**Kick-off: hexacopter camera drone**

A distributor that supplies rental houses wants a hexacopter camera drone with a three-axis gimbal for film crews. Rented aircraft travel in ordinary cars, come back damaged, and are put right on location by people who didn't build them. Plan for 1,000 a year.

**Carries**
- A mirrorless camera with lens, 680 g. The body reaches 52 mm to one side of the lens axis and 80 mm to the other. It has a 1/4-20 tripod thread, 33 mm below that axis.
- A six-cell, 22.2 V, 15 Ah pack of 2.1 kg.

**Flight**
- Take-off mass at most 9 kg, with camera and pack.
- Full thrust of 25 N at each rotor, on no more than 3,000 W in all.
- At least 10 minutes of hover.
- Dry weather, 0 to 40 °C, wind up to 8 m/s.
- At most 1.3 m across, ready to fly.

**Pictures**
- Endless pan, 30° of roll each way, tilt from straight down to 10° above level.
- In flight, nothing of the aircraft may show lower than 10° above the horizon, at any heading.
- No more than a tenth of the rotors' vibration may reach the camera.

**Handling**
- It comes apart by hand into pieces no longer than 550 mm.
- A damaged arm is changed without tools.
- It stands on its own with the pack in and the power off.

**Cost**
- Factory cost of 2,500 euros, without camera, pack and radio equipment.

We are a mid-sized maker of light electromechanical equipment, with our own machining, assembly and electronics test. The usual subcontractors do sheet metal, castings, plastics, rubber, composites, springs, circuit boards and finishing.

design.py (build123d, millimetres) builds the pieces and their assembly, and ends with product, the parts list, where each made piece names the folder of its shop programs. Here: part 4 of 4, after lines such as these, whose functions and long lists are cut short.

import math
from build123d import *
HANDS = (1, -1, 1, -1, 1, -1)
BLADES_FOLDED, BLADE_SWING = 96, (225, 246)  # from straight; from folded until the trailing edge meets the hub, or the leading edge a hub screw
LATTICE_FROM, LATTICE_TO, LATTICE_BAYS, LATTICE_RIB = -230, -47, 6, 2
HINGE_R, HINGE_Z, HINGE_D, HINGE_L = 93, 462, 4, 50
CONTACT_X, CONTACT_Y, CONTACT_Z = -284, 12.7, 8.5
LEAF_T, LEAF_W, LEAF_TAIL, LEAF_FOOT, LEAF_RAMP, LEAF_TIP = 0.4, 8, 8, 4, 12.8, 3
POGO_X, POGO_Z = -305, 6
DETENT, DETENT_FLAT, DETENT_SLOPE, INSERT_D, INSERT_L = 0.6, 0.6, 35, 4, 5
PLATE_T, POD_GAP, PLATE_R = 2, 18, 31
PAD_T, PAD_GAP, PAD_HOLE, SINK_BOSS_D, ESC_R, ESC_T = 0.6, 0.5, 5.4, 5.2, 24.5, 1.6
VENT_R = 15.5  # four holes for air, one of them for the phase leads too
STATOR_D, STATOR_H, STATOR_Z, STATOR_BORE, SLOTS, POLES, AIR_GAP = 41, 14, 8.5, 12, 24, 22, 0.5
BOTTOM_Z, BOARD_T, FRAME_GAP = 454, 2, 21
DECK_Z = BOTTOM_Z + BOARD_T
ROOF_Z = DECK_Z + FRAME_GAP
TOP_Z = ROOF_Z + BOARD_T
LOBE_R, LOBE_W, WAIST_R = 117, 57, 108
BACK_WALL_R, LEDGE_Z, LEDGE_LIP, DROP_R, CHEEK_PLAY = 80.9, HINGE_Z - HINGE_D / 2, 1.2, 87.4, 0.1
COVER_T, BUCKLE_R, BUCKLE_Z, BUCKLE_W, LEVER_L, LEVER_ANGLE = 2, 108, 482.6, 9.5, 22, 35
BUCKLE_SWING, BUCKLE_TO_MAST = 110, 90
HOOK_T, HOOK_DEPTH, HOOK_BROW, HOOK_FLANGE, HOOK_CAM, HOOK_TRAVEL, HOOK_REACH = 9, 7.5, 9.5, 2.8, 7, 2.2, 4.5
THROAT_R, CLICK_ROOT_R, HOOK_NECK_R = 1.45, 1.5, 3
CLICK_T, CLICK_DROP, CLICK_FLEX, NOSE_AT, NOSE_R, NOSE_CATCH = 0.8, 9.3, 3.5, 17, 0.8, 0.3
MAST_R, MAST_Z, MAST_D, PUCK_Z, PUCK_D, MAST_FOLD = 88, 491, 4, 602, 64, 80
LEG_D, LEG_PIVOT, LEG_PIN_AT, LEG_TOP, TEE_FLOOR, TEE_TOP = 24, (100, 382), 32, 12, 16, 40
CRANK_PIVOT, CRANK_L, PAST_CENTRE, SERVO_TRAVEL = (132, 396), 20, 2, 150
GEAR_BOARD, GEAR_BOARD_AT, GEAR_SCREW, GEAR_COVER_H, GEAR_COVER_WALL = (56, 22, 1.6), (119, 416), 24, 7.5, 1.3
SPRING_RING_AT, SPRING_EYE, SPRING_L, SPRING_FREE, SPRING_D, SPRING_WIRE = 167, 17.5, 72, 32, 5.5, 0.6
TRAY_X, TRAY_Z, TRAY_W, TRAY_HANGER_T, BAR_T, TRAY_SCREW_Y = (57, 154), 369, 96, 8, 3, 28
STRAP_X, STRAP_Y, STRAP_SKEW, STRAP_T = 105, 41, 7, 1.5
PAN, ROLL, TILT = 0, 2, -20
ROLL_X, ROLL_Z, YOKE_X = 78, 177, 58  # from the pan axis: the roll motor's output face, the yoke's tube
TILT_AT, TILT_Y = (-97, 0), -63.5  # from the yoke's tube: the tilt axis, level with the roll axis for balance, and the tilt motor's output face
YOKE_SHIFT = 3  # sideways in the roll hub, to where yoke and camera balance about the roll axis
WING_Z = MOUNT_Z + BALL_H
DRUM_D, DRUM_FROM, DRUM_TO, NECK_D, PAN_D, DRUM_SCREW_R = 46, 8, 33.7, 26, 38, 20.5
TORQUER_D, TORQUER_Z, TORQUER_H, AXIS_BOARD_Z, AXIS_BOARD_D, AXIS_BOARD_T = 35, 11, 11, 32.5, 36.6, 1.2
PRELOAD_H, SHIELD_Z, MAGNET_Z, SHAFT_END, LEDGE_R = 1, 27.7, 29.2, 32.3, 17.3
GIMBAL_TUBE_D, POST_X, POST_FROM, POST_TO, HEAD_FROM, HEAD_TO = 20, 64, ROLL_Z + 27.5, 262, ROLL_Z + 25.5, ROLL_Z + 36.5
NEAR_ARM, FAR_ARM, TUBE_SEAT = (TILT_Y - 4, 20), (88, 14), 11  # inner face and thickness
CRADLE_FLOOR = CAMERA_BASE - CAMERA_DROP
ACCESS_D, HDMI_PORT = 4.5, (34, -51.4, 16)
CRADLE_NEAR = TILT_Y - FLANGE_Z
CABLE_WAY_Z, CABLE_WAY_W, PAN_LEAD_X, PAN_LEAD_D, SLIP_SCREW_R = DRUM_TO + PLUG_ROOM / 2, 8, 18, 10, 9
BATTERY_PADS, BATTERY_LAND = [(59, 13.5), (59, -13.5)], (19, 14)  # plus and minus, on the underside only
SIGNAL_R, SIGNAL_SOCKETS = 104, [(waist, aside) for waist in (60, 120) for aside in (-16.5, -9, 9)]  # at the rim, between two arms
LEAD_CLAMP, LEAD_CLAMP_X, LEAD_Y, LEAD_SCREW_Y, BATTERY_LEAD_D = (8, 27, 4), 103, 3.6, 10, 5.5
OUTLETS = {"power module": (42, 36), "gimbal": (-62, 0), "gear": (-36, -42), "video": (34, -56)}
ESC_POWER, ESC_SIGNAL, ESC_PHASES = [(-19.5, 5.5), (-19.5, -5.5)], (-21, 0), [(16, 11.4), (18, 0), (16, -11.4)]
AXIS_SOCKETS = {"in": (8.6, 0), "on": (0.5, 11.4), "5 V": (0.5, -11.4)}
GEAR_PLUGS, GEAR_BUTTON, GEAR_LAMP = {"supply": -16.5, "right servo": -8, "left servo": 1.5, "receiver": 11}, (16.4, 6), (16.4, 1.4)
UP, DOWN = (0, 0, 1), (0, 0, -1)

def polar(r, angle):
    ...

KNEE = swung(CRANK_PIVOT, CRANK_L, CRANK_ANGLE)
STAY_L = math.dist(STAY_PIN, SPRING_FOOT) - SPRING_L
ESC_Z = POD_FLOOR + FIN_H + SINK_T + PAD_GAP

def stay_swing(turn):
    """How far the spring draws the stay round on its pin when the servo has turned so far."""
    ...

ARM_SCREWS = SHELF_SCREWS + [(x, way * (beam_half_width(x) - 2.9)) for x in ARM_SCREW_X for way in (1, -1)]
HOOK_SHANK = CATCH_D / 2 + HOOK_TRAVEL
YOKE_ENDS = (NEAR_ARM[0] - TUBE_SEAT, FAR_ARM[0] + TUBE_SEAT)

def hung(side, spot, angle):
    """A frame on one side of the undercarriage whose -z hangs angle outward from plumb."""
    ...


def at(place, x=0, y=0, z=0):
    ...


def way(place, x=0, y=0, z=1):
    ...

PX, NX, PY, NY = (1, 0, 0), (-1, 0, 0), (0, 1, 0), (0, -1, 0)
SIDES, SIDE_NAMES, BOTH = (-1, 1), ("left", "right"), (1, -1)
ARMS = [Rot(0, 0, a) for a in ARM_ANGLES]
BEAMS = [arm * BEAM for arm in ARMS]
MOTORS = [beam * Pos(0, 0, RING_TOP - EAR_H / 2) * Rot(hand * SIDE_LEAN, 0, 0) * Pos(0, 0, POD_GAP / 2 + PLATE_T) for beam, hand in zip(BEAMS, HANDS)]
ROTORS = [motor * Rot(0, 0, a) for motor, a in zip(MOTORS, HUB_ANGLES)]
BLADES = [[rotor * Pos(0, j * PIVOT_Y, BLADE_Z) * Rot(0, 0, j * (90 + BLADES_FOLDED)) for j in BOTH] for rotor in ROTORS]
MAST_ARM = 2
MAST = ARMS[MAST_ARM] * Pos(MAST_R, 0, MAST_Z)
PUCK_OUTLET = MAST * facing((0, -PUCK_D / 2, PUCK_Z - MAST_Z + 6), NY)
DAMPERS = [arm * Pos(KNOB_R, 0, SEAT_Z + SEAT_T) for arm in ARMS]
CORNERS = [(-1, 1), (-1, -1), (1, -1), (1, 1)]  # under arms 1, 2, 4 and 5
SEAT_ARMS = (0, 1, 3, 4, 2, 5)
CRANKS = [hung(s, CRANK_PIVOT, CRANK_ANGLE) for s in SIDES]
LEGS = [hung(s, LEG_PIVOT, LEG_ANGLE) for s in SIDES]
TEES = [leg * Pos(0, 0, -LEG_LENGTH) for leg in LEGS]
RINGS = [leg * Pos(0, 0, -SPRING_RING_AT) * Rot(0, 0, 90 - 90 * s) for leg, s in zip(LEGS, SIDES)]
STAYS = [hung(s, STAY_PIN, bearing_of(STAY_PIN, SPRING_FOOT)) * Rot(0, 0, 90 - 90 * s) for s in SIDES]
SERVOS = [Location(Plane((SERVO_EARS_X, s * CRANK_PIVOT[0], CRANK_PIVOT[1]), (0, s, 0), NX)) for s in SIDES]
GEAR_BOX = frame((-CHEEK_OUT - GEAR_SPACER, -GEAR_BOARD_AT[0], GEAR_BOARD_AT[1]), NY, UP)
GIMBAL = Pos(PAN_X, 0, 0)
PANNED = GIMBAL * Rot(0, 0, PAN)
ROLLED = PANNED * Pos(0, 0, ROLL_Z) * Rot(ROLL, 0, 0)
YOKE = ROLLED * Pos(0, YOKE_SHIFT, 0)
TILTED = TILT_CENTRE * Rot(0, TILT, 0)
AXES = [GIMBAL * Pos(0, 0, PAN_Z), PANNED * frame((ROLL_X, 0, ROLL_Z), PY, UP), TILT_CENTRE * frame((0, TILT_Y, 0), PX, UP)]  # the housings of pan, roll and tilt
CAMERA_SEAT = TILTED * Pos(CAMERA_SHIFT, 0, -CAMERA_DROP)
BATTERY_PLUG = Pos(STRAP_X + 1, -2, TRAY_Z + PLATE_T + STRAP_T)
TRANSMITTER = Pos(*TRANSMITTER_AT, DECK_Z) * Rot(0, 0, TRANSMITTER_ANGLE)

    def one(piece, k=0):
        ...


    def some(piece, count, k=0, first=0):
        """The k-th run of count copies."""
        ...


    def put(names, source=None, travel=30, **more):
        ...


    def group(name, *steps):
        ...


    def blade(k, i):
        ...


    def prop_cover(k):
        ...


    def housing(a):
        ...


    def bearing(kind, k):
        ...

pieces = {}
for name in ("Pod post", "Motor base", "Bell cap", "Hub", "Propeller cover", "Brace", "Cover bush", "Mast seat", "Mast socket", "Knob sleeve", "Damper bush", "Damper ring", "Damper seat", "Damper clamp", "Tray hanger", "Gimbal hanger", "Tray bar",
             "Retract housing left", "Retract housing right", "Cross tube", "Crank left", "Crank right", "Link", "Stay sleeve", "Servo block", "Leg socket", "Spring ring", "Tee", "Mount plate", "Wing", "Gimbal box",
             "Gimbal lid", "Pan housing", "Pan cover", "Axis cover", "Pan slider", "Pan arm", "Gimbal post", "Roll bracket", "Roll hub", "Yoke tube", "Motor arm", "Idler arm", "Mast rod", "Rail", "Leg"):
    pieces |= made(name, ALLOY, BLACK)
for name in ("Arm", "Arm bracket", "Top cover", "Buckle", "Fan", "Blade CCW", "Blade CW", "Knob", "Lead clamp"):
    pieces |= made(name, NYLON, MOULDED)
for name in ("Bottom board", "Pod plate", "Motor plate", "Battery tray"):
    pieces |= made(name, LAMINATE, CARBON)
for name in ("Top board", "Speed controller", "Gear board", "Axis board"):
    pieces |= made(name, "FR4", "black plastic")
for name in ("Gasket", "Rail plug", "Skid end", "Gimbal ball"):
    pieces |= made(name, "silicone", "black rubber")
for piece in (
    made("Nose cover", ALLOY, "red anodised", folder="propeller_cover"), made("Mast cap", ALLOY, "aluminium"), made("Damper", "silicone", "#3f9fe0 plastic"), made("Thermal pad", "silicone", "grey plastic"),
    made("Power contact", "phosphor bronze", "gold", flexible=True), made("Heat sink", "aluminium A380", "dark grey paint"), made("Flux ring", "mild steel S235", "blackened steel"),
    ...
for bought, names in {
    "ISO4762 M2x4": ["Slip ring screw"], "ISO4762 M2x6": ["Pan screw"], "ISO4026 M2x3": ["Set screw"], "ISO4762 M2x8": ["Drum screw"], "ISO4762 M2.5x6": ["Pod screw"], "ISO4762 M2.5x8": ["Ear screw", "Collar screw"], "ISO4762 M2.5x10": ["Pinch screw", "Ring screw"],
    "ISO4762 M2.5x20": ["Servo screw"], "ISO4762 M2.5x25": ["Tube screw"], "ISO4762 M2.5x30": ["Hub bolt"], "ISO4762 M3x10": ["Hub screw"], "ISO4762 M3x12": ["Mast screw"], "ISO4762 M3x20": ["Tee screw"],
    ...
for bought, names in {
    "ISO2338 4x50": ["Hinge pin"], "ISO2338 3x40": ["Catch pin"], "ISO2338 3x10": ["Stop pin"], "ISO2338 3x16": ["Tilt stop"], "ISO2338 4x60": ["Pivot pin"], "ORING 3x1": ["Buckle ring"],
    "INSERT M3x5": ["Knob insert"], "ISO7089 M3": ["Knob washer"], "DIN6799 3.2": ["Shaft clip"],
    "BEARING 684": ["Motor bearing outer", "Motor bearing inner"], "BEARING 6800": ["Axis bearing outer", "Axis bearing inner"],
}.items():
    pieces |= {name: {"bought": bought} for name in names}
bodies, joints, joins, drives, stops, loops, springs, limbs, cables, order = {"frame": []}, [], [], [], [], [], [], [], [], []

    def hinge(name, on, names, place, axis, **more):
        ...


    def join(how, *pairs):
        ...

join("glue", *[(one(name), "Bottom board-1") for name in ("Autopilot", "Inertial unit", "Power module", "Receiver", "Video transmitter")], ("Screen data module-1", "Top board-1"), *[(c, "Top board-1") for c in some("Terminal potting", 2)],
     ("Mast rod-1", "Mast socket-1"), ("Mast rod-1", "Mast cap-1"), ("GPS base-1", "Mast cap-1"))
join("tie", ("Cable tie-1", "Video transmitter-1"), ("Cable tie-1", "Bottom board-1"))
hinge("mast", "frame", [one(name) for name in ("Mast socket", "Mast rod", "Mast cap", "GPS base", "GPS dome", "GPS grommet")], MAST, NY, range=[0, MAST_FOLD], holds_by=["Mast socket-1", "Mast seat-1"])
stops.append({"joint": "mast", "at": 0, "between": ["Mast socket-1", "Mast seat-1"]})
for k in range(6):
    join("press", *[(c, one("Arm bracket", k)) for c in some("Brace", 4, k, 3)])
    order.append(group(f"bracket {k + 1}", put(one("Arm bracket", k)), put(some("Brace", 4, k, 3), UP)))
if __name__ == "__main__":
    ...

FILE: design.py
    order += [group("roof", put("Top board-1"), put(some("Terminal potting", 2), in_place="poured"), put("Pilot camera-1", UP), put(some("Pilot camera screw", 2), UP), put(some("Pilot camera nut", 2), DOWN)),
              put("Bottom board-1"), *[put(f"@bracket {k + 1}", UP) for k in range(6)], put(some("Brace", 3), UP), put(some("Bracket screw", 24) + some("Brace screw", 3), DOWN),
              put([one(name) for name in ("Autopilot", "Inertial unit", "Power module", "Receiver", "Video transmitter", "Aerial")], UP), put("Cable tie-1", in_place="tied"),
              put("@roof", UP), put("Lead clamp-1", PX), put("Lead clamp-2", PX), put(some("Lead clamp nut", 2), PX), put(some("Lead clamp screw", 2), DOWN),
              put("Screen data module-1", way(Rot(0, 0, 240), *PX), 40), put(some("Top cover", 6) + some("Brace screw", 3, 1), UP), put(some("Cover bush", 24), UP), put("Mast seat-1", UP),
              put(some("Cover screw", 22) + some("Mast seat screw", 2), UP)]

    # Arms and rotors. An arm swings down 90 degrees on its hinge pin and comes off, but only with the undercarriage off, so it is listed with the frame
    # The bracket's walls shut in both of the arm's pins. The blade screws are run tight on their bushes, and a wave spring gives each blade its friction.
    # The bell's shaft slides through its bearings, and a wave spring preloads them against the clip. The wires are laid before the arm's cover goes on.
    for k, (arm, beam, motor, rotor) in enumerate(zip(ARMS, BEAMS, MOTORS, ROTORS)):
        own, name, up, down, across = lambda piece: one(piece, k), f"rotor {k + 1}", way(motor), way(motor, *DOWN), way(arm, *PY)
        hinge(name, "frame", [own(p) for p in ("Bell cap", "Magnets", "Flux ring", "Motor shaft", "Bell spring", "Shaft clip", "Fan", "Hub")] + [prop_cover(k)]
              + [c for p in ("Motor bearing inner", "Hub screw", "Blade bush", "Blade washer", "Blade spring", "Blade screw") for c in some(p, 2, k)], motor, (0, 0, HANDS[k]))
        drives.append({"joint": name, "by": [own("Stator"), own("Magnets")], "rated": 0.5, "peak": 0.9, "speed": 53280})
        for i, j in enumerate(BOTH):
            hinge(f"blade {k + 1}{'ab'[i]}", name, [blade(k, i)], BLADES[k][i], (0, 0, -j), range=[0, BLADE_SWING[j * HANDS[k] < 0]], holds_by=[one("Blade spring", 2 * k + i), blade(k, i)])
        hinge(f"buckle {k + 1}", "frame", [own("Buckle"), own("Buckle pin")] + some("Buckle ring", 2, k), arm * Pos(BUCKLE_R, 0, BUCKLE_Z), NY, range=[0, BUCKLE_TO_MAST if k == MAST_ARM else BUCKLE_SWING],
              after={f"click {k + 1}": CLICK_FLEX}, holds_by=[one("Buckle ring", 2 * k), own("Top cover")])
        limbs.append({"name": f"click {k + 1}", "of": own("Buckle"), "box": [[-HOOK_REACH, -CLICK_DROP - 2, -BUCKLE_W], [HOOK_SHANK - CLICK_ROOT_R, 1 - CLICK_DROP, BUCKLE_W]],
                      "at": at(arm, BUCKLE_R + HOOK_SHANK - THROAT_R, 0, BUCKLE_Z - CLICK_DROP), "axis": way(arm, *PY), "range": [0, CLICK_FLEX]})
        stops.append({"joint": f"buckle {k + 1}", "at": 0, "between": [own("Buckle"), own("Catch pin")]})
        hinge(f"knob {k + 1}", "frame", [own(p) for p in ("Knob", "Knob insert", "Damper bush", "Knob washer", "Knob screw")], DAMPERS[k], UP,
              type="turn-slide", range={"slide": [0, DETENT], "turn": [0, 360]}, after={f"knob {k + 1}.slide": DETENT}, holds_by=[own("Knob"), own("Arm")])
        join("press", (own("Buckle pin"), own("Buckle")), (own("Hinge pin"), own("Arm")), (own("Catch pin"), own("Arm")), (own("Motor shaft"), own("Bell cap")), (own("Knob insert"), own("Knob")),
             *[(c, own("Motor base")) for c in some("Motor bearing outer", 2, k)])
        join("glue", (own("Arm cover"), own("Arm")), (own("Signal contact"), own("Arm")), (own("Stator"), own("Motor base")), (own("Phase sleeve"), own("Motor base")), (own("Magnets"), own("Flux ring")), (own("Flux ring"), own("Bell cap")), (own("Fan"), own("Bell cap")))
        join("snap", (own("Shaft clip"), own("Motor shaft")), (own("Damper ring"), own("Damper")))
        order += [
            group(f"bell {k + 1}", put(own("Bell cap")), put(own("Flux ring"), down), put(own("Motor shaft"), up, 40), put(own("Fan"), up)),
            group(f"motor {k + 1}", put(own("Motor base")), put(own("Phase sleeve"), down), put(bearing("Motor", 2 * k), down), put(bearing("Motor", 2 * k + 1), up), put([own("Stator"), own("Windings"), own("Magnets")], up),
                  put(own("Bell spring"), up), put(f"@bell {k + 1}", up, 40), put(own("Shaft clip"), way(rotor, *NX)), put(own("Motor plate"), down), put(some("Motor screw", 4, k), down)),
            group(f"controller {k + 1}", put(own("Pod plate")), put(own("Heat sink"), up), put(own("Thermal pad"), up), put(own("Speed controller"), up), put(some("Sink screw", 2, k), down), put(some("Sink nut", 2, k), up)),
            group(f"arm {k + 1}", put(own("Arm")), put([own("Hinge pin"), own("Catch pin")], across, 55), put(some("Power contact", 2, k) + [own("Signal contact")], way(beam)), put(some("Contact screw", 2, k), way(beam)),
                  put(own("Arm cover"), way(beam, *DOWN)), put(some("Arm cover screw", len(ARM_SCREWS), k), way(beam, *DOWN)), put(some("Gasket", 4, k), way(beam)), put(f"@controller {k + 1}", down), put(some("Pod post", 4, k), down), put(f"@motor {k + 1}", up), put(some("Pod screw", 4, k), up),
                  put(own("Hub"), up), put(some("Hub screw", 2, k) + some("Blade bush", 2, k), up), put(some("Blade washer", 2, k), up), put([blade(k, 0), blade(k, 1)], up), put(some("Blade spring", 2, k), up),
                  put(prop_cover(k), up), put(some("Blade screw", 2, k), up)),
            put(f"@arm {k + 1}", turn={"at": at(arm, HINGE_R, 0, HINGE_Z), "axis": across, "angle": 90}, path=[[0, 0, LEDGE_LIP + 0.2], way(arm, DROP_R - HINGE_R, 0, 0), [0, 0, -30]]),
            group(f"buckle {k + 1}", put(own("Buckle")), put(one("Buckle ring", 2 * k), across), put(one("Buckle ring", 2 * k + 1), way(arm, *NY))),
            put(f"@buckle {k + 1}", path=[way(arm, 3.2, 0, -0.1), way(arm, 4.3, 0, -0.7), [0, 0, 30]]), put(own("Buckle pin"), across, 18),
            group(f"knob {k + 1}", put(own("Knob")), put(own("Knob insert"), DOWN))]
    order += [group("mast", put("Mast socket-1"), put("Mast rod-1", UP), put("Mast cap-1", UP), put(["GPS base-1", "GPS dome-1", "GPS grommet-1"], UP)), put("@mast", UP), put("Mast screw-1", way(MAST, *PY), 12)]

    for c, k in enumerate(SEAT_ARMS):
        order.append(group(f"damper {c + 1}", put(one("Damper seat", c)), put(one("Damper", k), UP), put(one("Damper bush", k), DOWN), put(one("Damper ring", k), DOWN),
                           put(one("Knob washer", k), DOWN), put(one("Knob screw", k), DOWN)))

    # Retracts
    for i, (s, side) in enumerate(zip(SIDES, SIDE_NAMES)):
        own, crank, box, leg_down = lambda piece: one(piece, i), f"Crank {side}-1", f"Retract housing {side}-1", way(LEGS[i], *DOWN)
        hinge(f"{side} servo", "frame", [crank] + [own(p) for p in ("Drive sleeve", "Servo output", "Horn screw", "Crank bush", "Bush screw", "Knee pin", "Stay pin")] + some("Stay sleeve", 2, i), CRANKS[i], (s, 0, 0), range=[0, SERVO_TRAVEL])
        hinge(f"{side} links", f"{side} servo", some("Link", 2, i), hung(s, KNEE, 0), PX)
        hinge(f"{side} leg", "frame", [own(p) for p in ("Leg socket", "Leg pin", "Leg", "Spring ring", "Ring screw", "Tee", "Tee screw", "Ear screw", "Skid")] + some("Skid end", 2, i), LEGS[i], (s, 0, 0))
        hinge(f"{side} stay", f"{side} servo", [own("Stay")], STAYS[i], PX, slack=True)  # it hangs in an open eye, and the spring keeps it pointing at the ring
        loops.append({"between": [f"{side} links", f"{side} leg"], "at": at(LEGS[i], 0, 0, -LEG_PIN_AT), "axis": PX})
        springs.append({"copy": own("Leg spring"), "from": [f"{side} stay", at(STAYS[i], 0, 0, -STAY_L)], "to": [f"{side} leg", at(STAYS[i], 0, 0, -STAY_L - SPRING_L)]})
        drives.append({"joint": f"{side} servo", "by": [own("Servo"), own("Servo output")], "rated": 0.8, "peak": 2.3, "speed": 400})
        stops.append({"joint": f"{side} servo", "at": 0, "between": [crank, own("Stop pin")]})
        join("press", (own("Knee pin"), crank), (own("Stay pin"), crank), (own("Stop pin"), box), (own("Pivot pin"), box), (own("Leg pin"), own("Leg socket")), *[(c, own("Skid")) for c in some("Skid end", 2, i)])
        join("clamp", (own("Spring ring"), own("Leg")), (own("Tee"), own("Leg")), (own("Tee"), own("Skid")), (box, own("Rail")))
        order += [
            group(f"{side} leg", put(own("Leg socket")), put(own("Leg"), leg_down), put(own("Leg pin"), PX, 40), put(own("Spring ring"), leg_down, 250), put(own("Ring screw"), way(RINGS[i], *PX)), put(own("Tee"), leg_down),
                  put(own("Skid"), PX, 250), put([own("Tee screw"), own("Ear screw")], way(TEES[i], *NY)), put(one("Skid end", 2 * i), PX), put(one("Skid end", 2 * i + 1), NX),
                  put(one("Link", 2 * i), PX), put(one("Link", 2 * i + 1), NX)),
            group(f"{side} retract", put(box), put(own("Stop pin"), NX), put(crank, way(CRANKS[i], 0, s, 0), 40), put(own("Drive sleeve"), PX), put(some("Servo block", 2, i), PX), put([own("Servo"), own("Servo output")], PX),
                  put(some("Servo screw", 4, i), PX), put(own("Horn screw"), NX, 18), put(own("Crank bush"), NX), put(own("Bush screw"), NX), put(some("Stay sleeve", 2, i), way(STAYS[i], *DOWN)), put(own("Stay"), way(STAYS[i], *DOWN)), put(own("Stay pin"), NX, 50),
                  put(f"@{side} leg", way(CRANKS[i], *DOWN), 40), put(own("Pivot pin"), NX, 65), put(own("Knee pin"), NX, 50), put(own("Leg spring"), (0, s, 0)), put(f"@damper {5 + i}", UP), put(some("Seat screw", 2, i, 4), UP),
                  *([put(some("Board washer", 2), NX), put("Gear board-1", NX), put("Gear cover-1", NX), put(some("Gear cover screw", 2), NX)] if s < 0 else []))]

    # Gimbal. The bearings' inner rings sit on k5 seats that are drawn at their nominal size
    # The front bearing's outer ring slides, and its wave spring preloads the pair. The motors' caps go on when the leads have been threaded and plugged.
    liner = lambda a: one("Shaft liner", a - 1) if a else "Pan liner-1"

    parts = [[one(p, a) for p in ("Axis shaft", "Axis rotor", "Encoder magnet", "Axis circlip")] + [liner(a)] + some("Axis bearing inner", 2, a) for a in range(3)]
    cases = [[housing(a), one("Axis cover", a - 1), one("Lead sleeve", a - 1)] + [one(p, a) for p in ("Axis board", "Axis stator", "Axis shield", "Axis spring")] + some("Axis bearing outer", 2, a) + some("Set screw", 2, a - 1) for a in (1, 2)]
    hinge("pan", "frame", parts[0] + cases[0] + [one(p) for p in ("Slip ring rotor", "Drive tube", "Pan slider", "Pan arm", "Gimbal post", "Roll bracket", "Tube screw", "Video converter")]
          + some("Slider screw", 3) + some("Balance screw", 4) + some("Collar screw", 2) + some("Drum screw", 3), AXES[0], UP)
    hinge("roll", "pan", parts[1] + cases[1] + [one(p) for p in ("Roll hub", "Hub bolt", "Hub nut", "Yoke tube", "Motor arm", "Tilt stop", "Idler arm")] + ["Axis bearing outer-7"]
          + some("Flange screw", 3) + some("Tube screw", 2, 0, 1) + some("Drum screw", 3, 1), AXES[1], UP, range=[-40 - ROLL, 40 - ROLL])
    hinge("tilt", "roll", parts[2] + [one(p) for p in ("Cradle", "Idler pin", "Idler screw", "Cradle sensor", "Camera", "Lens", "Video plug", "Camera screw")] + ["Axis bearing inner-7"] + some("Flange screw", 3, 1),
          AXES[2], DOWN, range=[-120 - TILT, 15 - TILT])
    for a, (name, speed) in enumerate((("pan", 130), ("roll", 30), ("tilt", 130))):
        own, out, back = lambda piece: one(piece, a), way(AXES[a], *DOWN), way(AXES[a])
        drives.append({"joint": name, "by": [own("Axis stator"), own("Axis rotor")], "rated": 0.11, "peak": 0.33, "speed": speed})
        join("press", (one("Axis bearing outer", 2 * a + 1), own("Axis shield")), *[(c, own("Axis shaft")) for c in some("Axis bearing inner", 2, a)])
        join("glue", (own("Axis stator"), housing(a)), (own("Axis rotor"), own("Axis shaft")), (own("Encoder magnet"), own("Axis shaft")), (liner(a), own("Axis shaft")))
        join("solder", (own("Axis stator"), own("Axis board")))
        join("snap", (own("Axis circlip"), own("Axis shaft")))
        order += [group(f"{name} shield", put(own("Axis shield")), put(bearing("Axis", 2 * a + 1), back)),
                  group(f"{name} motor", put(housing(a)), put(own("Axis spring"), out), put(bearing("Axis", 2 * a), out), put(own("Axis shaft"), out, 40), put(liner(a), out, 45), put([own("Axis stator"), own("Axis rotor")], back),
                        put(f"@{name} shield", back), put(own("Axis circlip"), back), put(own("Encoder magnet"), back), put(own("Axis board"), back), *([] if a else [put("Pan cover-1", back), put(some("Pan screw", 3), back)]))]

    def capped(a):
        return [put(one("Lead sleeve", a - 1), path=[way(AXES[a], -3, 0, 0), way(AXES[a], 0, 0, 20)]), put(one("Axis cover", a - 1), way(AXES[a])),
                *[put(one("Set screw", 2 * a - 2 + i), way(AXES[a], 0, j, 0), 8) for i, j in enumerate(BOTH)]]

    join("press", ("Axis bearing outer-7", "Idler arm-1"), ("Axis bearing inner-7", "Idler pin-1"), ("Tilt stop-1", "Motor arm-1"), ("Drive tube-1", "Slip ring rotor-1"), ("Drive tube-1", "Pan liner-1"), ("Video plug-1", "Camera-1"))
    join("clamp", ("Pan arm-1", "Gimbal post-1"))
    join("glue", ("Gimbal receiver-1", "Gimbal lid-1"), ("Gimbal controller-1", "Gimbal lid-1"), ("Video converter-1", "Roll bracket-1"),
         ("Cradle sensor-1", "Cradle-1"), ("Lid sleeve-1", "Gimbal lid-1"), *zip(some("Lead sleeve", 2), some("Axis cover", 2)), ("Gimbal post-1", "Roll bracket-1"), ("Yoke tube-1", "Motor arm-1"))
    near, far, yoke_up = way(ROLLED, *NY), way(ROLLED, *PY), way(ROLLED)
    order += [
        group("cradle", put("Cradle-1"), put("Idler pin-1", far), put("Idler screw-1", near, 14), put("Cradle sensor-1", near)),
        group("tilt arm", put("Motor arm-1"), put("Tilt stop-1", far), put("@tilt motor", near, 40), put(some("Drum screw", 3, 1), far), put("@cradle", far), put(some("Flange screw", 3, 1), far, 12)),
        group("slip ring", put(["Slip ring-1", "Slip ring rotor-1"]), put("Drive tube-1", DOWN)),
        group("idler", put("Idler arm-1"), put(bearing("Axis", 6), near)),
        group("yoke", put("Roll bracket-1"), put("@roll motor", way(PANNED, *PX)), put(some("Drum screw", 3), way(PANNED, *NX)), put("Roll hub-1", way(PANNED, *NX), 50), put(some("Flange screw", 3), way(PANNED, *NX), 40),
              put("Yoke tube-1", near, 120), put("Hub bolt-1", way(ROLLED, *DOWN), 35), put("Hub nut-1", path=[way(ROLLED, 0, 0, 4.5), way(ROLLED, -30, 0, 0)]), put("@tilt arm", near), put("@idler", far), put(some("Tube screw", 2, 0, 1), yoke_up),
              put("Gimbal post-1", UP), put("Tube screw-1", way(PANNED, *NY)),
              put(["Camera-1", "Lens-1"], way(TILTED, *NX), 80), put("Camera screw-1", way(TILTED, *DOWN)), put("Video plug-1", path=[way(TILTED, 0, -5.5, 0), way(TILTED, 0, 0, 50)]), *capped(2)),
        group("gimbal", put("Gimbal box-1"), put("@pan motor", UP, 40), put(some("Pan screw", 3, 1), DOWN), put("Pan slider-1", DOWN), put(some("Slider screw", 3), DOWN), put("Pan arm-1", DOWN),
              put(some("Balance screw", 2), way(PANNED, *PY)), put(some("Balance screw", 2, 1), way(PANNED, *NY)), put("Gimbal lid-1", UP), put("Lid sleeve-1", UP), put("@slip ring", UP), put(some("Slip ring screw", 3), UP),
              put(some("Wing", 2) + ["Gimbal receiver-1", "Gimbal controller-1"], UP), put(some("Wing screw", 4), UP), put(some("Gimbal ball", 8), DOWN), put(some("Mount plate", 4), DOWN),
              put(some("Gimbal hanger", 4), UP), put(some("Hanger screw", 8, 1), DOWN), put("@yoke", DOWN), put(some("Collar screw", 2), way(PANNED, *NY)), *capped(1), put("Video converter-1", way(PANNED, *PX)))]

    # Undercarriage
    rail = lambda j: one("Rail", SIDES.index(j))
    join("clamp", *[(one(p, c), rail(j)) for c, (_, j) in enumerate(CORNERS) for p in ("Damper clamp", "Gimbal hanger")], *[(one("Tray hanger", c), rail(SIDES[c % 2])) for c in range(4)])
    join("press", *[(one("Rail plug", c), rail(j)) for c, (_, j) in enumerate(CORNERS)])
    join("glue", *[(c, "Battery tray-1") for c in some("Tray pad", 2)])
    join("rests", ("Strap-1", "Battery tray-1"), ("Battery plug-1", "Strap-1"))
    order += [
        group("tray", put("Battery tray-1"), put(some("Tray bar", 2), DOWN), put(some("Tray screw", 4) + some("Tray pad", 2), UP), put(some("Tray hanger", 4), UP), put(some("Hanger screw", 8), DOWN), put("Strap-1", in_place="threaded")),
        group("undercarriage", put("@left retract"), put("Cross tube-1", PY), put("@right retract", PY), put(some("Cross screw", 2), UP), put("@tray", PX), put("@gimbal", NX, 120),
              put(some("Damper clamp", 4), UP), put(some("Rail", 2), PX, 460), put(some("Pinch screw", 12), UP), put(some("Rail plug", 2), NX), put(some("Rail plug", 2, 1), PX),
              *[put(f"@damper {c + 1}", UP) for c in range(4)], put(some("Clamp screw", 4) + some("Seat screw", 4), UP), put(some("Knob sleeve", 6), UP), put("Battery plug-1", UP, 15)),
        put("@undercarriage", DOWN, 20), *[put(f"@knob {k + 1}", UP, 40) for k in range(6)]]  # the knobs go on the dampers beforehand, pass up through the arms and are turned across

    # Supply rails
    #   22.2 V, 135 A at full throttle: battery plug > 8 AWG pair > lead clamp > potted lands under the top board. The rotors' rail has no fuse, which would drop the aircraft. The radio disarms the drives, and pulling the plug cuts them.
    #   22.2 V, 23 A an arm: top board > leaf contacts > 14 AWG pair > speed controller > three phase leads > rotor motor (sensorless, no brake)
    #   22.2 V, 1.7 A with both servos stalled: top board, 4 A fuse > plug > gear board, which gives each leg servo its own 6 V, 3 A > servo leads > leg servos with their own potentiometers
    #     The gear board reads each servo's current, and so finds the crank's stop. It cuts a servo that has reached the stop, and lowers the legs after 4 s of stall. Raised legs are held by the servos.
    #   22.2 V, 2 A: top board, 5 A fuse > gimbal controller > pan board, and through the slip ring > roll board > tilt board; each board drives its torque motor and reads its ring magnet
    #   5 V, 0.4 A: roll board > video converter; tilt board > cradle sensor, which also works the camera's shutter
    #   12 V, 0.45 A: top board, 1 A fuse > its step-down converter > video transmitter > screen data module > pilot camera
    #   5 V, 3 A: top board, 3 A fuse > power module > autopilot > inertial unit, GPS puck and receiver
    # Signals: autopilot > top board > sprung contacts > speed controllers; receiver > gear board; gimbal receiver > gimbal controller
    #   Gimbal bus, two wires that pass through every board and the slip ring: the controller calls on one; the three boards give their angles, and the cradle sensor its attitude, on the other
    #   Video: camera > HDMI lead > video converter > roll board > slip ring > gimbal controller > screen data module > video transmitter. The same lead brings CAN from the autopilot, through the screen data module.
    # Every lead between frame and undercarriage has a plug. In the gimbal, the crimped contacts are threaded first and then pushed into their plugs.
    # Leads of several cores are drawn as one, without their small plugs, and without the braid that guards them in the yoke
    RED, DARK, ORANGE, GREY = "red rubber", "black rubber", "#e8782c plastic", "grey plastic"
    WORLD = Location()

    def run(body, place, *points):
        return [(body, Vector(at(place, *p))) for p in points]

    def fixed(*points):
        return run("frame", WORLD, *points)

    def lead(d, finish, stations):
        """A cable through its stations, heading at each along the arc through its neighbours."""
        legs = [b - a for (_, a), (_, b) in zip(stations, stations[1:])]
        heads = [(a / a.length ** 2 + b / b.length ** 2).normalized() for a, b in zip(legs[:1] + legs, legs + legs[-1:])]
        cables.append({"d": d, "finish": finish, "through": [[body, list(p), [round(v, 3) for v in head]] for (body, p), head in zip(stations, heads)]})

    def supply(outlet, stations):
        """A red and a black core, side by side, from one of the top board's outlets."""
        for j, finish in zip(BOTH, (RED, DARK)):
            pad = Vector(*OUTLETS[outlet], ROOF_Z) + (0, j * 1.6, 0)
            lead(1.6, finish, [("frame", pad), ("frame", pad + (0, 0, -4))] + [(body, p + Vector(0.6, 0.6, 0) * j) for body, p in stations])

    esc_top = ESC_Z + ESC_T
    for k, (beam, motor) in enumerate(zip(BEAMS, MOTORS)):
        for j, finish, (x, y) in zip(BOTH, (RED, DARK), ESC_POWER):
            tail = CONTACT_X + LEAF_TAIL - 2.7
            lead(2.6, finish, run("frame", beam, (tail, j * CONTACT_Y, CONTACT_Z), (tail + 0.3, j * CONTACT_Y, 5), (tail + 9, j * CONTACT_Y, -2.5), (-256, j * 9, -2), (-246, j * 8.1, -2), (LATTICE_FROM - 2, j * 8, -2), (LATTICE_FROM + 24, j * 4.4, -2.5), (-50, j * 4, -2.5), (-32, j * 4.5, -2.5))
                 + run("frame", motor, (x, y, esc_top + 1.3)))
        lead(1.2, GREY, run("frame", beam, (POGO_X + 2, 0, POGO_Z + 1), (POGO_X + 2.9, 0, 3.5), (POGO_X + 3.4, 2.2, -0.8), (POGO_X + 3.8, 6.7, -2), (POGO_X + 8, 9.9, -2.6), (-280, 9.6, -4.4), (-262, 9.5, -5), (-250, 8.1, -5), (-232, 7.8, -5),
                            (LATTICE_FROM + 20, 0, -4.6), (-50, 0, -2.5), (-32, 0, -2.5)) + run("frame", motor, (*ESC_SIGNAL, esc_top + 0.6)))
        for (x, y), finish, a, level in zip(ESC_PHASES, (RED, "yellow plastic", DARK), (120, 0, -120), (2.8, 5.3, 7.8)):  # a turn of slack lets the motor lie beside the pod while they are soldered
            inlet, start = (VENT_R + polar(1.5, a)[0], polar(1.5, a)[1]), round(math.degrees(math.atan2(y, x)))
            turn = [(*polar(10, angle), esc_top + level) for angle in range(start + 60, 310, 45)]
            lead(2.6, finish, run("frame", motor, (x, y, esc_top), *turn, (*inlet, -PLATE_T - 2.5), (*inlet, 0), (*inlet, STATOR_Z - 2)))
        (waist, aside), port, lane, level = SIGNAL_SOCKETS[k], -54 + 5.2 * k, 52 - 1.7 * k, DECK_Z + 13
        across = [(lane - 14, 49 - k, level), (0, 61 - k, level)] if waist > 90 else []
        lead(1.6, GREY, fixed((24, port, DECK_Z + 7), (33, port, DECK_Z + 8), (lane, port + 18, DECK_Z + 10), (lane, 22, level), *across)
             + run("frame", Rot(0, 0, waist), (68, aside * 0.7, level - 1), (SIGNAL_R - 10, aside * 0.85, DECK_Z + 9), (SIGNAL_R + 8, aside, DECK_Z + 9.5), (SIGNAL_R + 13, aside, ROOF_Z - 6.5), (SIGNAL_R + 8, aside, ROOF_Z - 1.6), (SIGNAL_R + 3, aside, ROOF_Z - 1.5)))

    for (x, y), finish, side in zip(BATTERY_PADS, (RED, DARK), BOTH):
        jaws = [(LEAD_CLAMP_X + i * LEAD_CLAMP[0] / 2, side * LEAD_Y, DECK_Z + LEAD_CLAMP[2]) for i in (-1, 1)]
        lead(BATTERY_LEAD_D, finish, fixed(*[(x + dx, y, ROOF_Z - BATTERY_LEAD_D / 2) for dx in (-5, 8)], (84, side * 8.8, DECK_Z + 11.2), *jaws, (120, side * 4, DECK_Z), (131, side * 5, 436), (140, side * 5, 413), (143, side * 4 - 1, 396), (135, side * 4 - 2, 382))
             + run("frame", BATTERY_PLUG, (15, side * 4, 6), (9, side * 4, 5.5)))
    x, y = OUTLETS["power module"]
    supply("power module", fixed((x + 8, y - 6, DECK_Z + 7), (x + 17, y - 3, DECK_Z + 3), (x + 14, y + 7, DECK_Z + 2.5), (x, y + 7, DECK_Z + 3), (x - 12, y + 3, DECK_Z + 5), (17, y + 3, DECK_Z + 5)))
    lead(2, DARK, fixed((17, 30, DECK_Z + 5), (27, 29, DECK_Z + 4), (35, 15, DECK_Z + 3), (36, -18, DECK_Z + 3), (31, -26, DECK_Z + 3.5), (24, -27, DECK_Z + 3.5)))
    lead(2, DARK, fixed((17.5, 0, DECK_Z + 6), (25, -1, DECK_Z + 7), (31, -9, DECK_Z + 10), (26, -17, DECK_Z + 11), (20, -20.5, DECK_Z + 11)))
    lead(1.6, ORANGE, fixed((-42, -17, DECK_Z + 6), (-42, -24, DECK_Z + 6), (-35, -33, DECK_Z + 6), (-27, -34, DECK_Z + 6)))
    lead(3, DARK, run("mast", PUCK_OUTLET, (0, 0, 7)) + run("mast", WORLD, (-40.5, -MAST_R, 607.8), (-47.5, -MAST_R, 601.5), (-45, -MAST_R, 592), (-36, -MAST_R, 586.5), (-20, -MAST_R, 579), (-9, -MAST_R, 566), (-6.5, -MAST_R, 546), (-7, -MAST_R, 520))
         + fixed((-18, -MAST_R + 3, 498), (-36, -76, 493), (*polar(83, 240), TOP_Z + 2), (*polar(81, 240), ROOF_Z - 3), (-42, -56, DECK_Z + 9), (-36, -46, DECK_Z + 8), (-27, -44, DECK_Z + 8)))
    supply("video", run("frame", TRANSMITTER, (-48, 3, 11), (-40, 3, 10)))
    lead(1.6, "yellow plastic", run("frame", TRANSMITTER, (-40, -6, 10), (-46, -6, 10)) + fixed((18, -66, DECK_Z + 11), (-18, -65, DECK_Z + 12), (-30, -68, DECK_Z + 14)) + run("frame", Rot(0, 0, 240), (88, 4.5, ROOF_Z - 6), (95, 4, ROOF_Z - 6)))
    lead(1.6, DARK, fixed((-LOBE_R + 8, -9, TOP_Z + 8), (-96, -6, TOP_Z + 9), (-86, 0, TOP_Z + 3), (-82, 0, ROOF_Z - 3), (-70, -14, ROOF_Z - 5), (-56, -34, ROOF_Z - 4), (-48, -58, ROOF_Z - 4)) + run("frame", Rot(0, 0, 240), (88, -4.5, ROOF_Z - 6), (95, -4, ROOF_Z - 6)))
    lead(1.5, "#8a5cc8 plastic", fixed((-42, 20, DECK_Z + 10), (-38, 26, DECK_Z + 14), (-20, 23, DECK_Z + 16), (26, 21, DECK_Z + 16), (38, 8, DECK_Z + 14), (53, -22, DECK_Z + 10), (48, -52, DECK_Z + 14), (29, -84, DECK_Z + 16),
                                       (33, -102, DECK_Z + 17), (50, -114, 480), (75, -116, 480), (96, -113, 477), (120, -110, 472)))  # the receiver's aerial

    def gear_plug(name):
        return run("frame", GEAR_BOX, *[(GEAR_PLUGS[name], y, GEAR_BOARD[2] + 2) for y in (-17, -GEAR_BOARD[1] / 2 + 3)])

    supply("gear", fixed((-45, -66, DECK_Z + 6), (*polar(84, 240), BOTTOM_Z), (-43, -78, 438), (-44, -90, 420), (-47, -93, 402), (-45, -97, 392), (-38, -101, 391)) + gear_plug("supply"))
    lead(2.4, ORANGE, fixed((-47, -17, DECK_Z + 5), (-48, -26, DECK_Z + 4), (-52, -60, DECK_Z + 3), (-49, -88, DECK_Z + 3), (-50, -112, DECK_Z + 5), (-60, -122, 461), (-73.5, -122, 449), (-81, -122, 426), (-76, -124, 403), (-57, -128, 389), (-41, -132, 391))
         + gear_plug("receiver"))
    lead(2, "yellow plastic", run("frame", SERVOS[0], (10.1, 0, -26), (15, 0, -24)) + fixed((58, -153, 396), (50, -150, 406), (42, -138, 413), (35, -120, 415), (20, -110, 413), (-12, -108, 407), (-27, -108, 400), (-37, -107, 394), (-42, -109, 385), (-39, -117, 382), (-35, -120, 390)) + gear_plug("left servo"))
    lead(2, "yellow plastic", run("frame", SERVOS[1], (-30.3, 0, -26), (-36, 0, -24)) + fixed((52, 92, 400), (42, 84, 401), (30, 62, 401), (14, 40, 403), (13, -24, 399), (0, -46, 393.5), (-12, -60, 391), (-34, -80, 388), (-37, -104, 387)) + gear_plug("right servo"))

    supply("gimbal", fixed((-80, 2, DECK_Z + 6), (-84, 2, BOTTOM_Z - 2), (-78, 12, 425), (-84, 28, 402), (-86, 29, 360)) + run("frame", GIMBAL, (30, 30, WING_Z + 7), (19.5, 30, WING_Z + 6)))
    for k in range(3):
        lead(2, ORANGE, run("frame", GIMBAL, (19, -30 + 5 * k, WING_Z + 6), (32, -31 + 5 * k, WING_Z + 7), (55, -34 + 5 * k, WING_Z + 11 - 2 * k), (72 - 4 * k, -18 + 3 * k, WING_Z + 8), (66 - 4 * k, 12 - 2 * k, WING_Z + 8),
                            (36, 26 - 3 * k, WING_Z + 7), (19.5, 26 - 3 * k, WING_Z + 6)))
    lead(1.6, "#2a3fb8 plastic", run("frame", GIMBAL, (-3, -36.5, WING_Z + 7), (-6, -48, WING_Z + 10), (-16, -72, WING_Z + 16)) + fixed((-152, -84, 370), (-160, -86, 413), (-181, -84, 424), (-204, -85, 421), (-218, -88, 420), (-247, -88, 414)))  # the gimbal receiver's aerial
    osd = Rot(0, 0, 240)
    lead(2.4, DARK, run("frame", GIMBAL, (19.5, 32.5, WING_Z + 9), (30, 33, WING_Z + 10)) + fixed((-88, 34, 360), (-87, 30, 406), (-82, 12, 427), (-85, -2.5, BOTTOM_Z - 2), (-80, -4, DECK_Z + 7), (-68, -18, ROOF_Z - 9), (-58, -36, ROOF_Z - 8), (-47, -58, ROOF_Z - 7))
         + run("frame", osd, (88, -1.5, ROOF_Z - 7), (95, -1.4, ROOF_Z - 7)))  # video and CAN
    lead(1.6, DARK, run("frame", osd, (95, 1.4, ROOF_Z - 7), (84, 1.6, ROOF_Z - 8)) + fixed((-40, -60, DECK_Z + 12), (-35, -51, DECK_Z + 6), (-27, -50, DECK_Z + 5)))  # CAN

    # The gimbal's leads; those that run side by side lie so far off the middle of their way
    board_top, way_out, lanes = AXIS_BOARD_Z + AXIS_BOARD_T, DRUM_D / 2 + 2.5, (-1, 0.9)
    inlet, onward, five_volts = (AXIS_SOCKETS["in"][0] + 3.5, 0, CABLE_WAY_Z), *[(x, 0.7 * y, CABLE_WAY_Z) for x, y in (AXIS_SOCKETS["on"], AXIS_SOCKETS["5 V"])]
    converter = PANNED * Pos(ROLL_X + DRUM_FROM + 11, 10, HEAD_FROM)

    def through_yoke(off):
        """From the roll motor's board to the mouth of the tilt motor's cable way."""
        stations = [(ROLL_X - 2, -YOKE_SHIFT, 0), (YOKE_X + 10, -YOKE_SHIFT, 0), (YOKE_X + 4, -7, 0), (YOKE_X + 2, -17, 0), (YOKE_X + 2, YOKE_ENDS[0] + 30, 0), (YOKE_X - 8, YOKE_ENDS[0] + 20, 0), (YOKE_X - 18, NEAR_ARM[0] - 1, 0),
                    (YOKE_X - 32, NEAR_ARM[0] - 9, TILT_AT[1]), (YOKE_X - 56, NEAR_ARM[0] - 11, TILT_AT[1])]
        return (run("pan", AXES[1], (0, off, AXIS_BOARD_Z - 1), (0, off, 14)) + run("roll", YOKE, *[(x, y, z + off) for x, y, z in stations])
                + run("roll", AXES[2], (36, off, CABLE_WAY_Z - 4), (way_out, off, CABLE_WAY_Z), (LEDGE_R + 1, off, CABLE_WAY_Z)))

    def through_tilt_shaft(off):
        return run("roll", AXES[2], (0, off, AXIS_BOARD_Z - 1), (0, off, 14)) + run("tilt", TILTED, (-0.5, CRADLE_NEAR - 1, off), (1.2, CRADLE_NEAR + 4, off))

    lead(2.2, DARK, run("frame", GIMBAL, (PAN_LEAD_X, 20, WING_Z + 15), (PAN_LEAD_X, 17, WING_Z + 20), (PAN_LEAD_X + 1, 5, WING_Z + 19), (PAN_LEAD_X + 1, 0, WING_Z + 8), (PAN_LEAD_X, 0, WING_Z - 1)) + run("frame", AXES[0], inlet))
    lead(2.4, DARK, run("frame", GIMBAL, (0, 20, WING_Z + 15), (0, 18, WING_Z + 21), (0, 10, WING_Z + 25), (0, 1.5, WING_Z + 20), (0, 0, WING_Z + 14)))
    lead(2.2, DARK, run("pan", PANNED, (0, 0, WING_Z - 4.5), (0, 0, 280), (-0.8, 0, 267), (1, 0, 261.8), (8, 0, 259.4), (18, 0, 259.6), (30, 0, 260.4), (42, 0, 264), (50, 0, 273.5), (60, 0, 273), (POST_X, 0, 260), (POST_X + 3.6, 0, HEAD_TO + 6),
                        (POST_X + 3.6, 0, HEAD_FROM + 1), (POST_X + 5, 5, HEAD_FROM - 5), (74, 20, ROLL_Z + 19), (88, 32, ROLL_Z + 12))
         + run("pan", AXES[1], (35, 1, CABLE_WAY_Z - 3), (way_out + 1, 0, CABLE_WAY_Z), (LEDGE_R, 0, CABLE_WAY_Z), inlet))
    lead(2, DARK, run("pan", AXES[1], onward, (0, 3, CABLE_WAY_Z)) + through_yoke(lanes[0]) + run("roll", AXES[2], inlet))
    lead(1.2, DARK, run("roll", AXES[2], five_volts, (0, -3.5, CABLE_WAY_Z)) + through_tilt_shaft(lanes[0])
         + run("tilt", TILTED, (6, -53.7, -2), (19, -53.7, -4), (26, -56.5, -6), (26, -60.5, -13), (24, -60.8, CRADLE_FLOOR + 15)))
    lead(1.6, DARK, run("tilt", TILTED, (32, -60.8, CRADLE_FLOOR + 10), (40, -59, -27), (43, -48, -32), (41, -10, -36), (43, 25, -39), (50, 42, -38), (55, 55, -29), (50, 67, -22))
         + run("tilt", CAMERA_SEAT, (51, 71, -18), (44, 71, -18)))  # the camera's shutter lead
    lead(1.6, DARK, run("pan", AXES[1], five_volts, (5, -6.5, CABLE_WAY_Z), (12, -6, CABLE_WAY_Z), (LEDGE_R + 1, -2.1, CABLE_WAY_Z), (way_out + 1, -2.1, CABLE_WAY_Z), (37, 2, CABLE_WAY_Z - 1))
         + run("pan", converter, (5, 25, -8), (-1, 14, 6), (-3, 0, 8)))
    lead(1.6, DARK, run("pan", converter, (3, 0, 13), (4, 12, 12), (9, 22, -4)) + run("pan", AXES[1], (33, 5, CABLE_WAY_Z), (way_out + 1, 2.1, CABLE_WAY_Z), (LEDGE_R + 1, 2.1, CABLE_WAY_Z), (12, 6, CABLE_WAY_Z), (5, 5.5, CABLE_WAY_Z))
         + through_yoke(lanes[1]) + run("roll", AXES[2], (12, 6, CABLE_WAY_Z), (5, 5.5, CABLE_WAY_Z)) + through_tilt_shaft(lanes[1])
         + run("tilt", TILTED, (6, -53.9, 3)) + run("tilt", CAMERA_SEAT * Pos(*HDMI_PORT), (-9, -2.5, 0), (-3, -2.5, 0)))  # the camera's HDMI lead

    unfold = {f"blade {k + 1}{ab}": BLADES_FOLDED for k in range(6) for ab in "ab"}
    spin = lambda turns: {f"rotor {k + 1}": 360 * turns for k in range(6)}
    gear = lambda share: {f"{side} {joint}": angle for side in SIDE_NAMES for joint, angle in (("servo", share * SERVO_TRAVEL), ("stay", round(stay_swing(share * SERVO_TRAVEL), 1)))}
    product = {
        "name": "Hexacopter camera drone with retracting legs and gimbal",
        "yearly": 1000,
        "pieces": pieces, "bodies": bodies, "joins": joins, "joints": joints, "stops": stops, "loops": loops, "springs": springs, "limbs": limbs, "drives": drives, "cables": cables, "order": order,
        "tools": [{"on": "Battery tray-1", "at": [STRAP_X, 0, TRAY_Z + 30], "payload_kg": 2.1}],
        "balances": True,
        "show": [{"move": {**unfold, "tilt": -TILT, "roll": -ROLL}, "seconds": 1},
                 {"move": spin(2), "seconds": 0.8, "steady": True},
                 *[{"move": {**spin(2 + k), **gear(k / 5)}, "seconds": 0.3, "steady": True} for k in range(1, 6)],
                 {"move": {**spin(11), "pan": 100, "tilt": -60, "roll": 22}, "seconds": 1.3, "steady": True},
                 {"move": {**spin(15), "pan": -60, "tilt": 10, "roll": -25}, "seconds": 1.3, "steady": True},
                 {"move": {**spin(17), "pan": 0, "tilt": -TILT, "roll": -ROLL}, "seconds": 0.6, "steady": True}],
        "spec": {"grams": 6090, "volts": 22.2, "watts": 3000, "loads": [{"on": "Motor base-1", "newtons": 25, "way": way(MOTORS[0]), "at": at(MOTORS[0])}]},  # one rotor's full thrust
    }
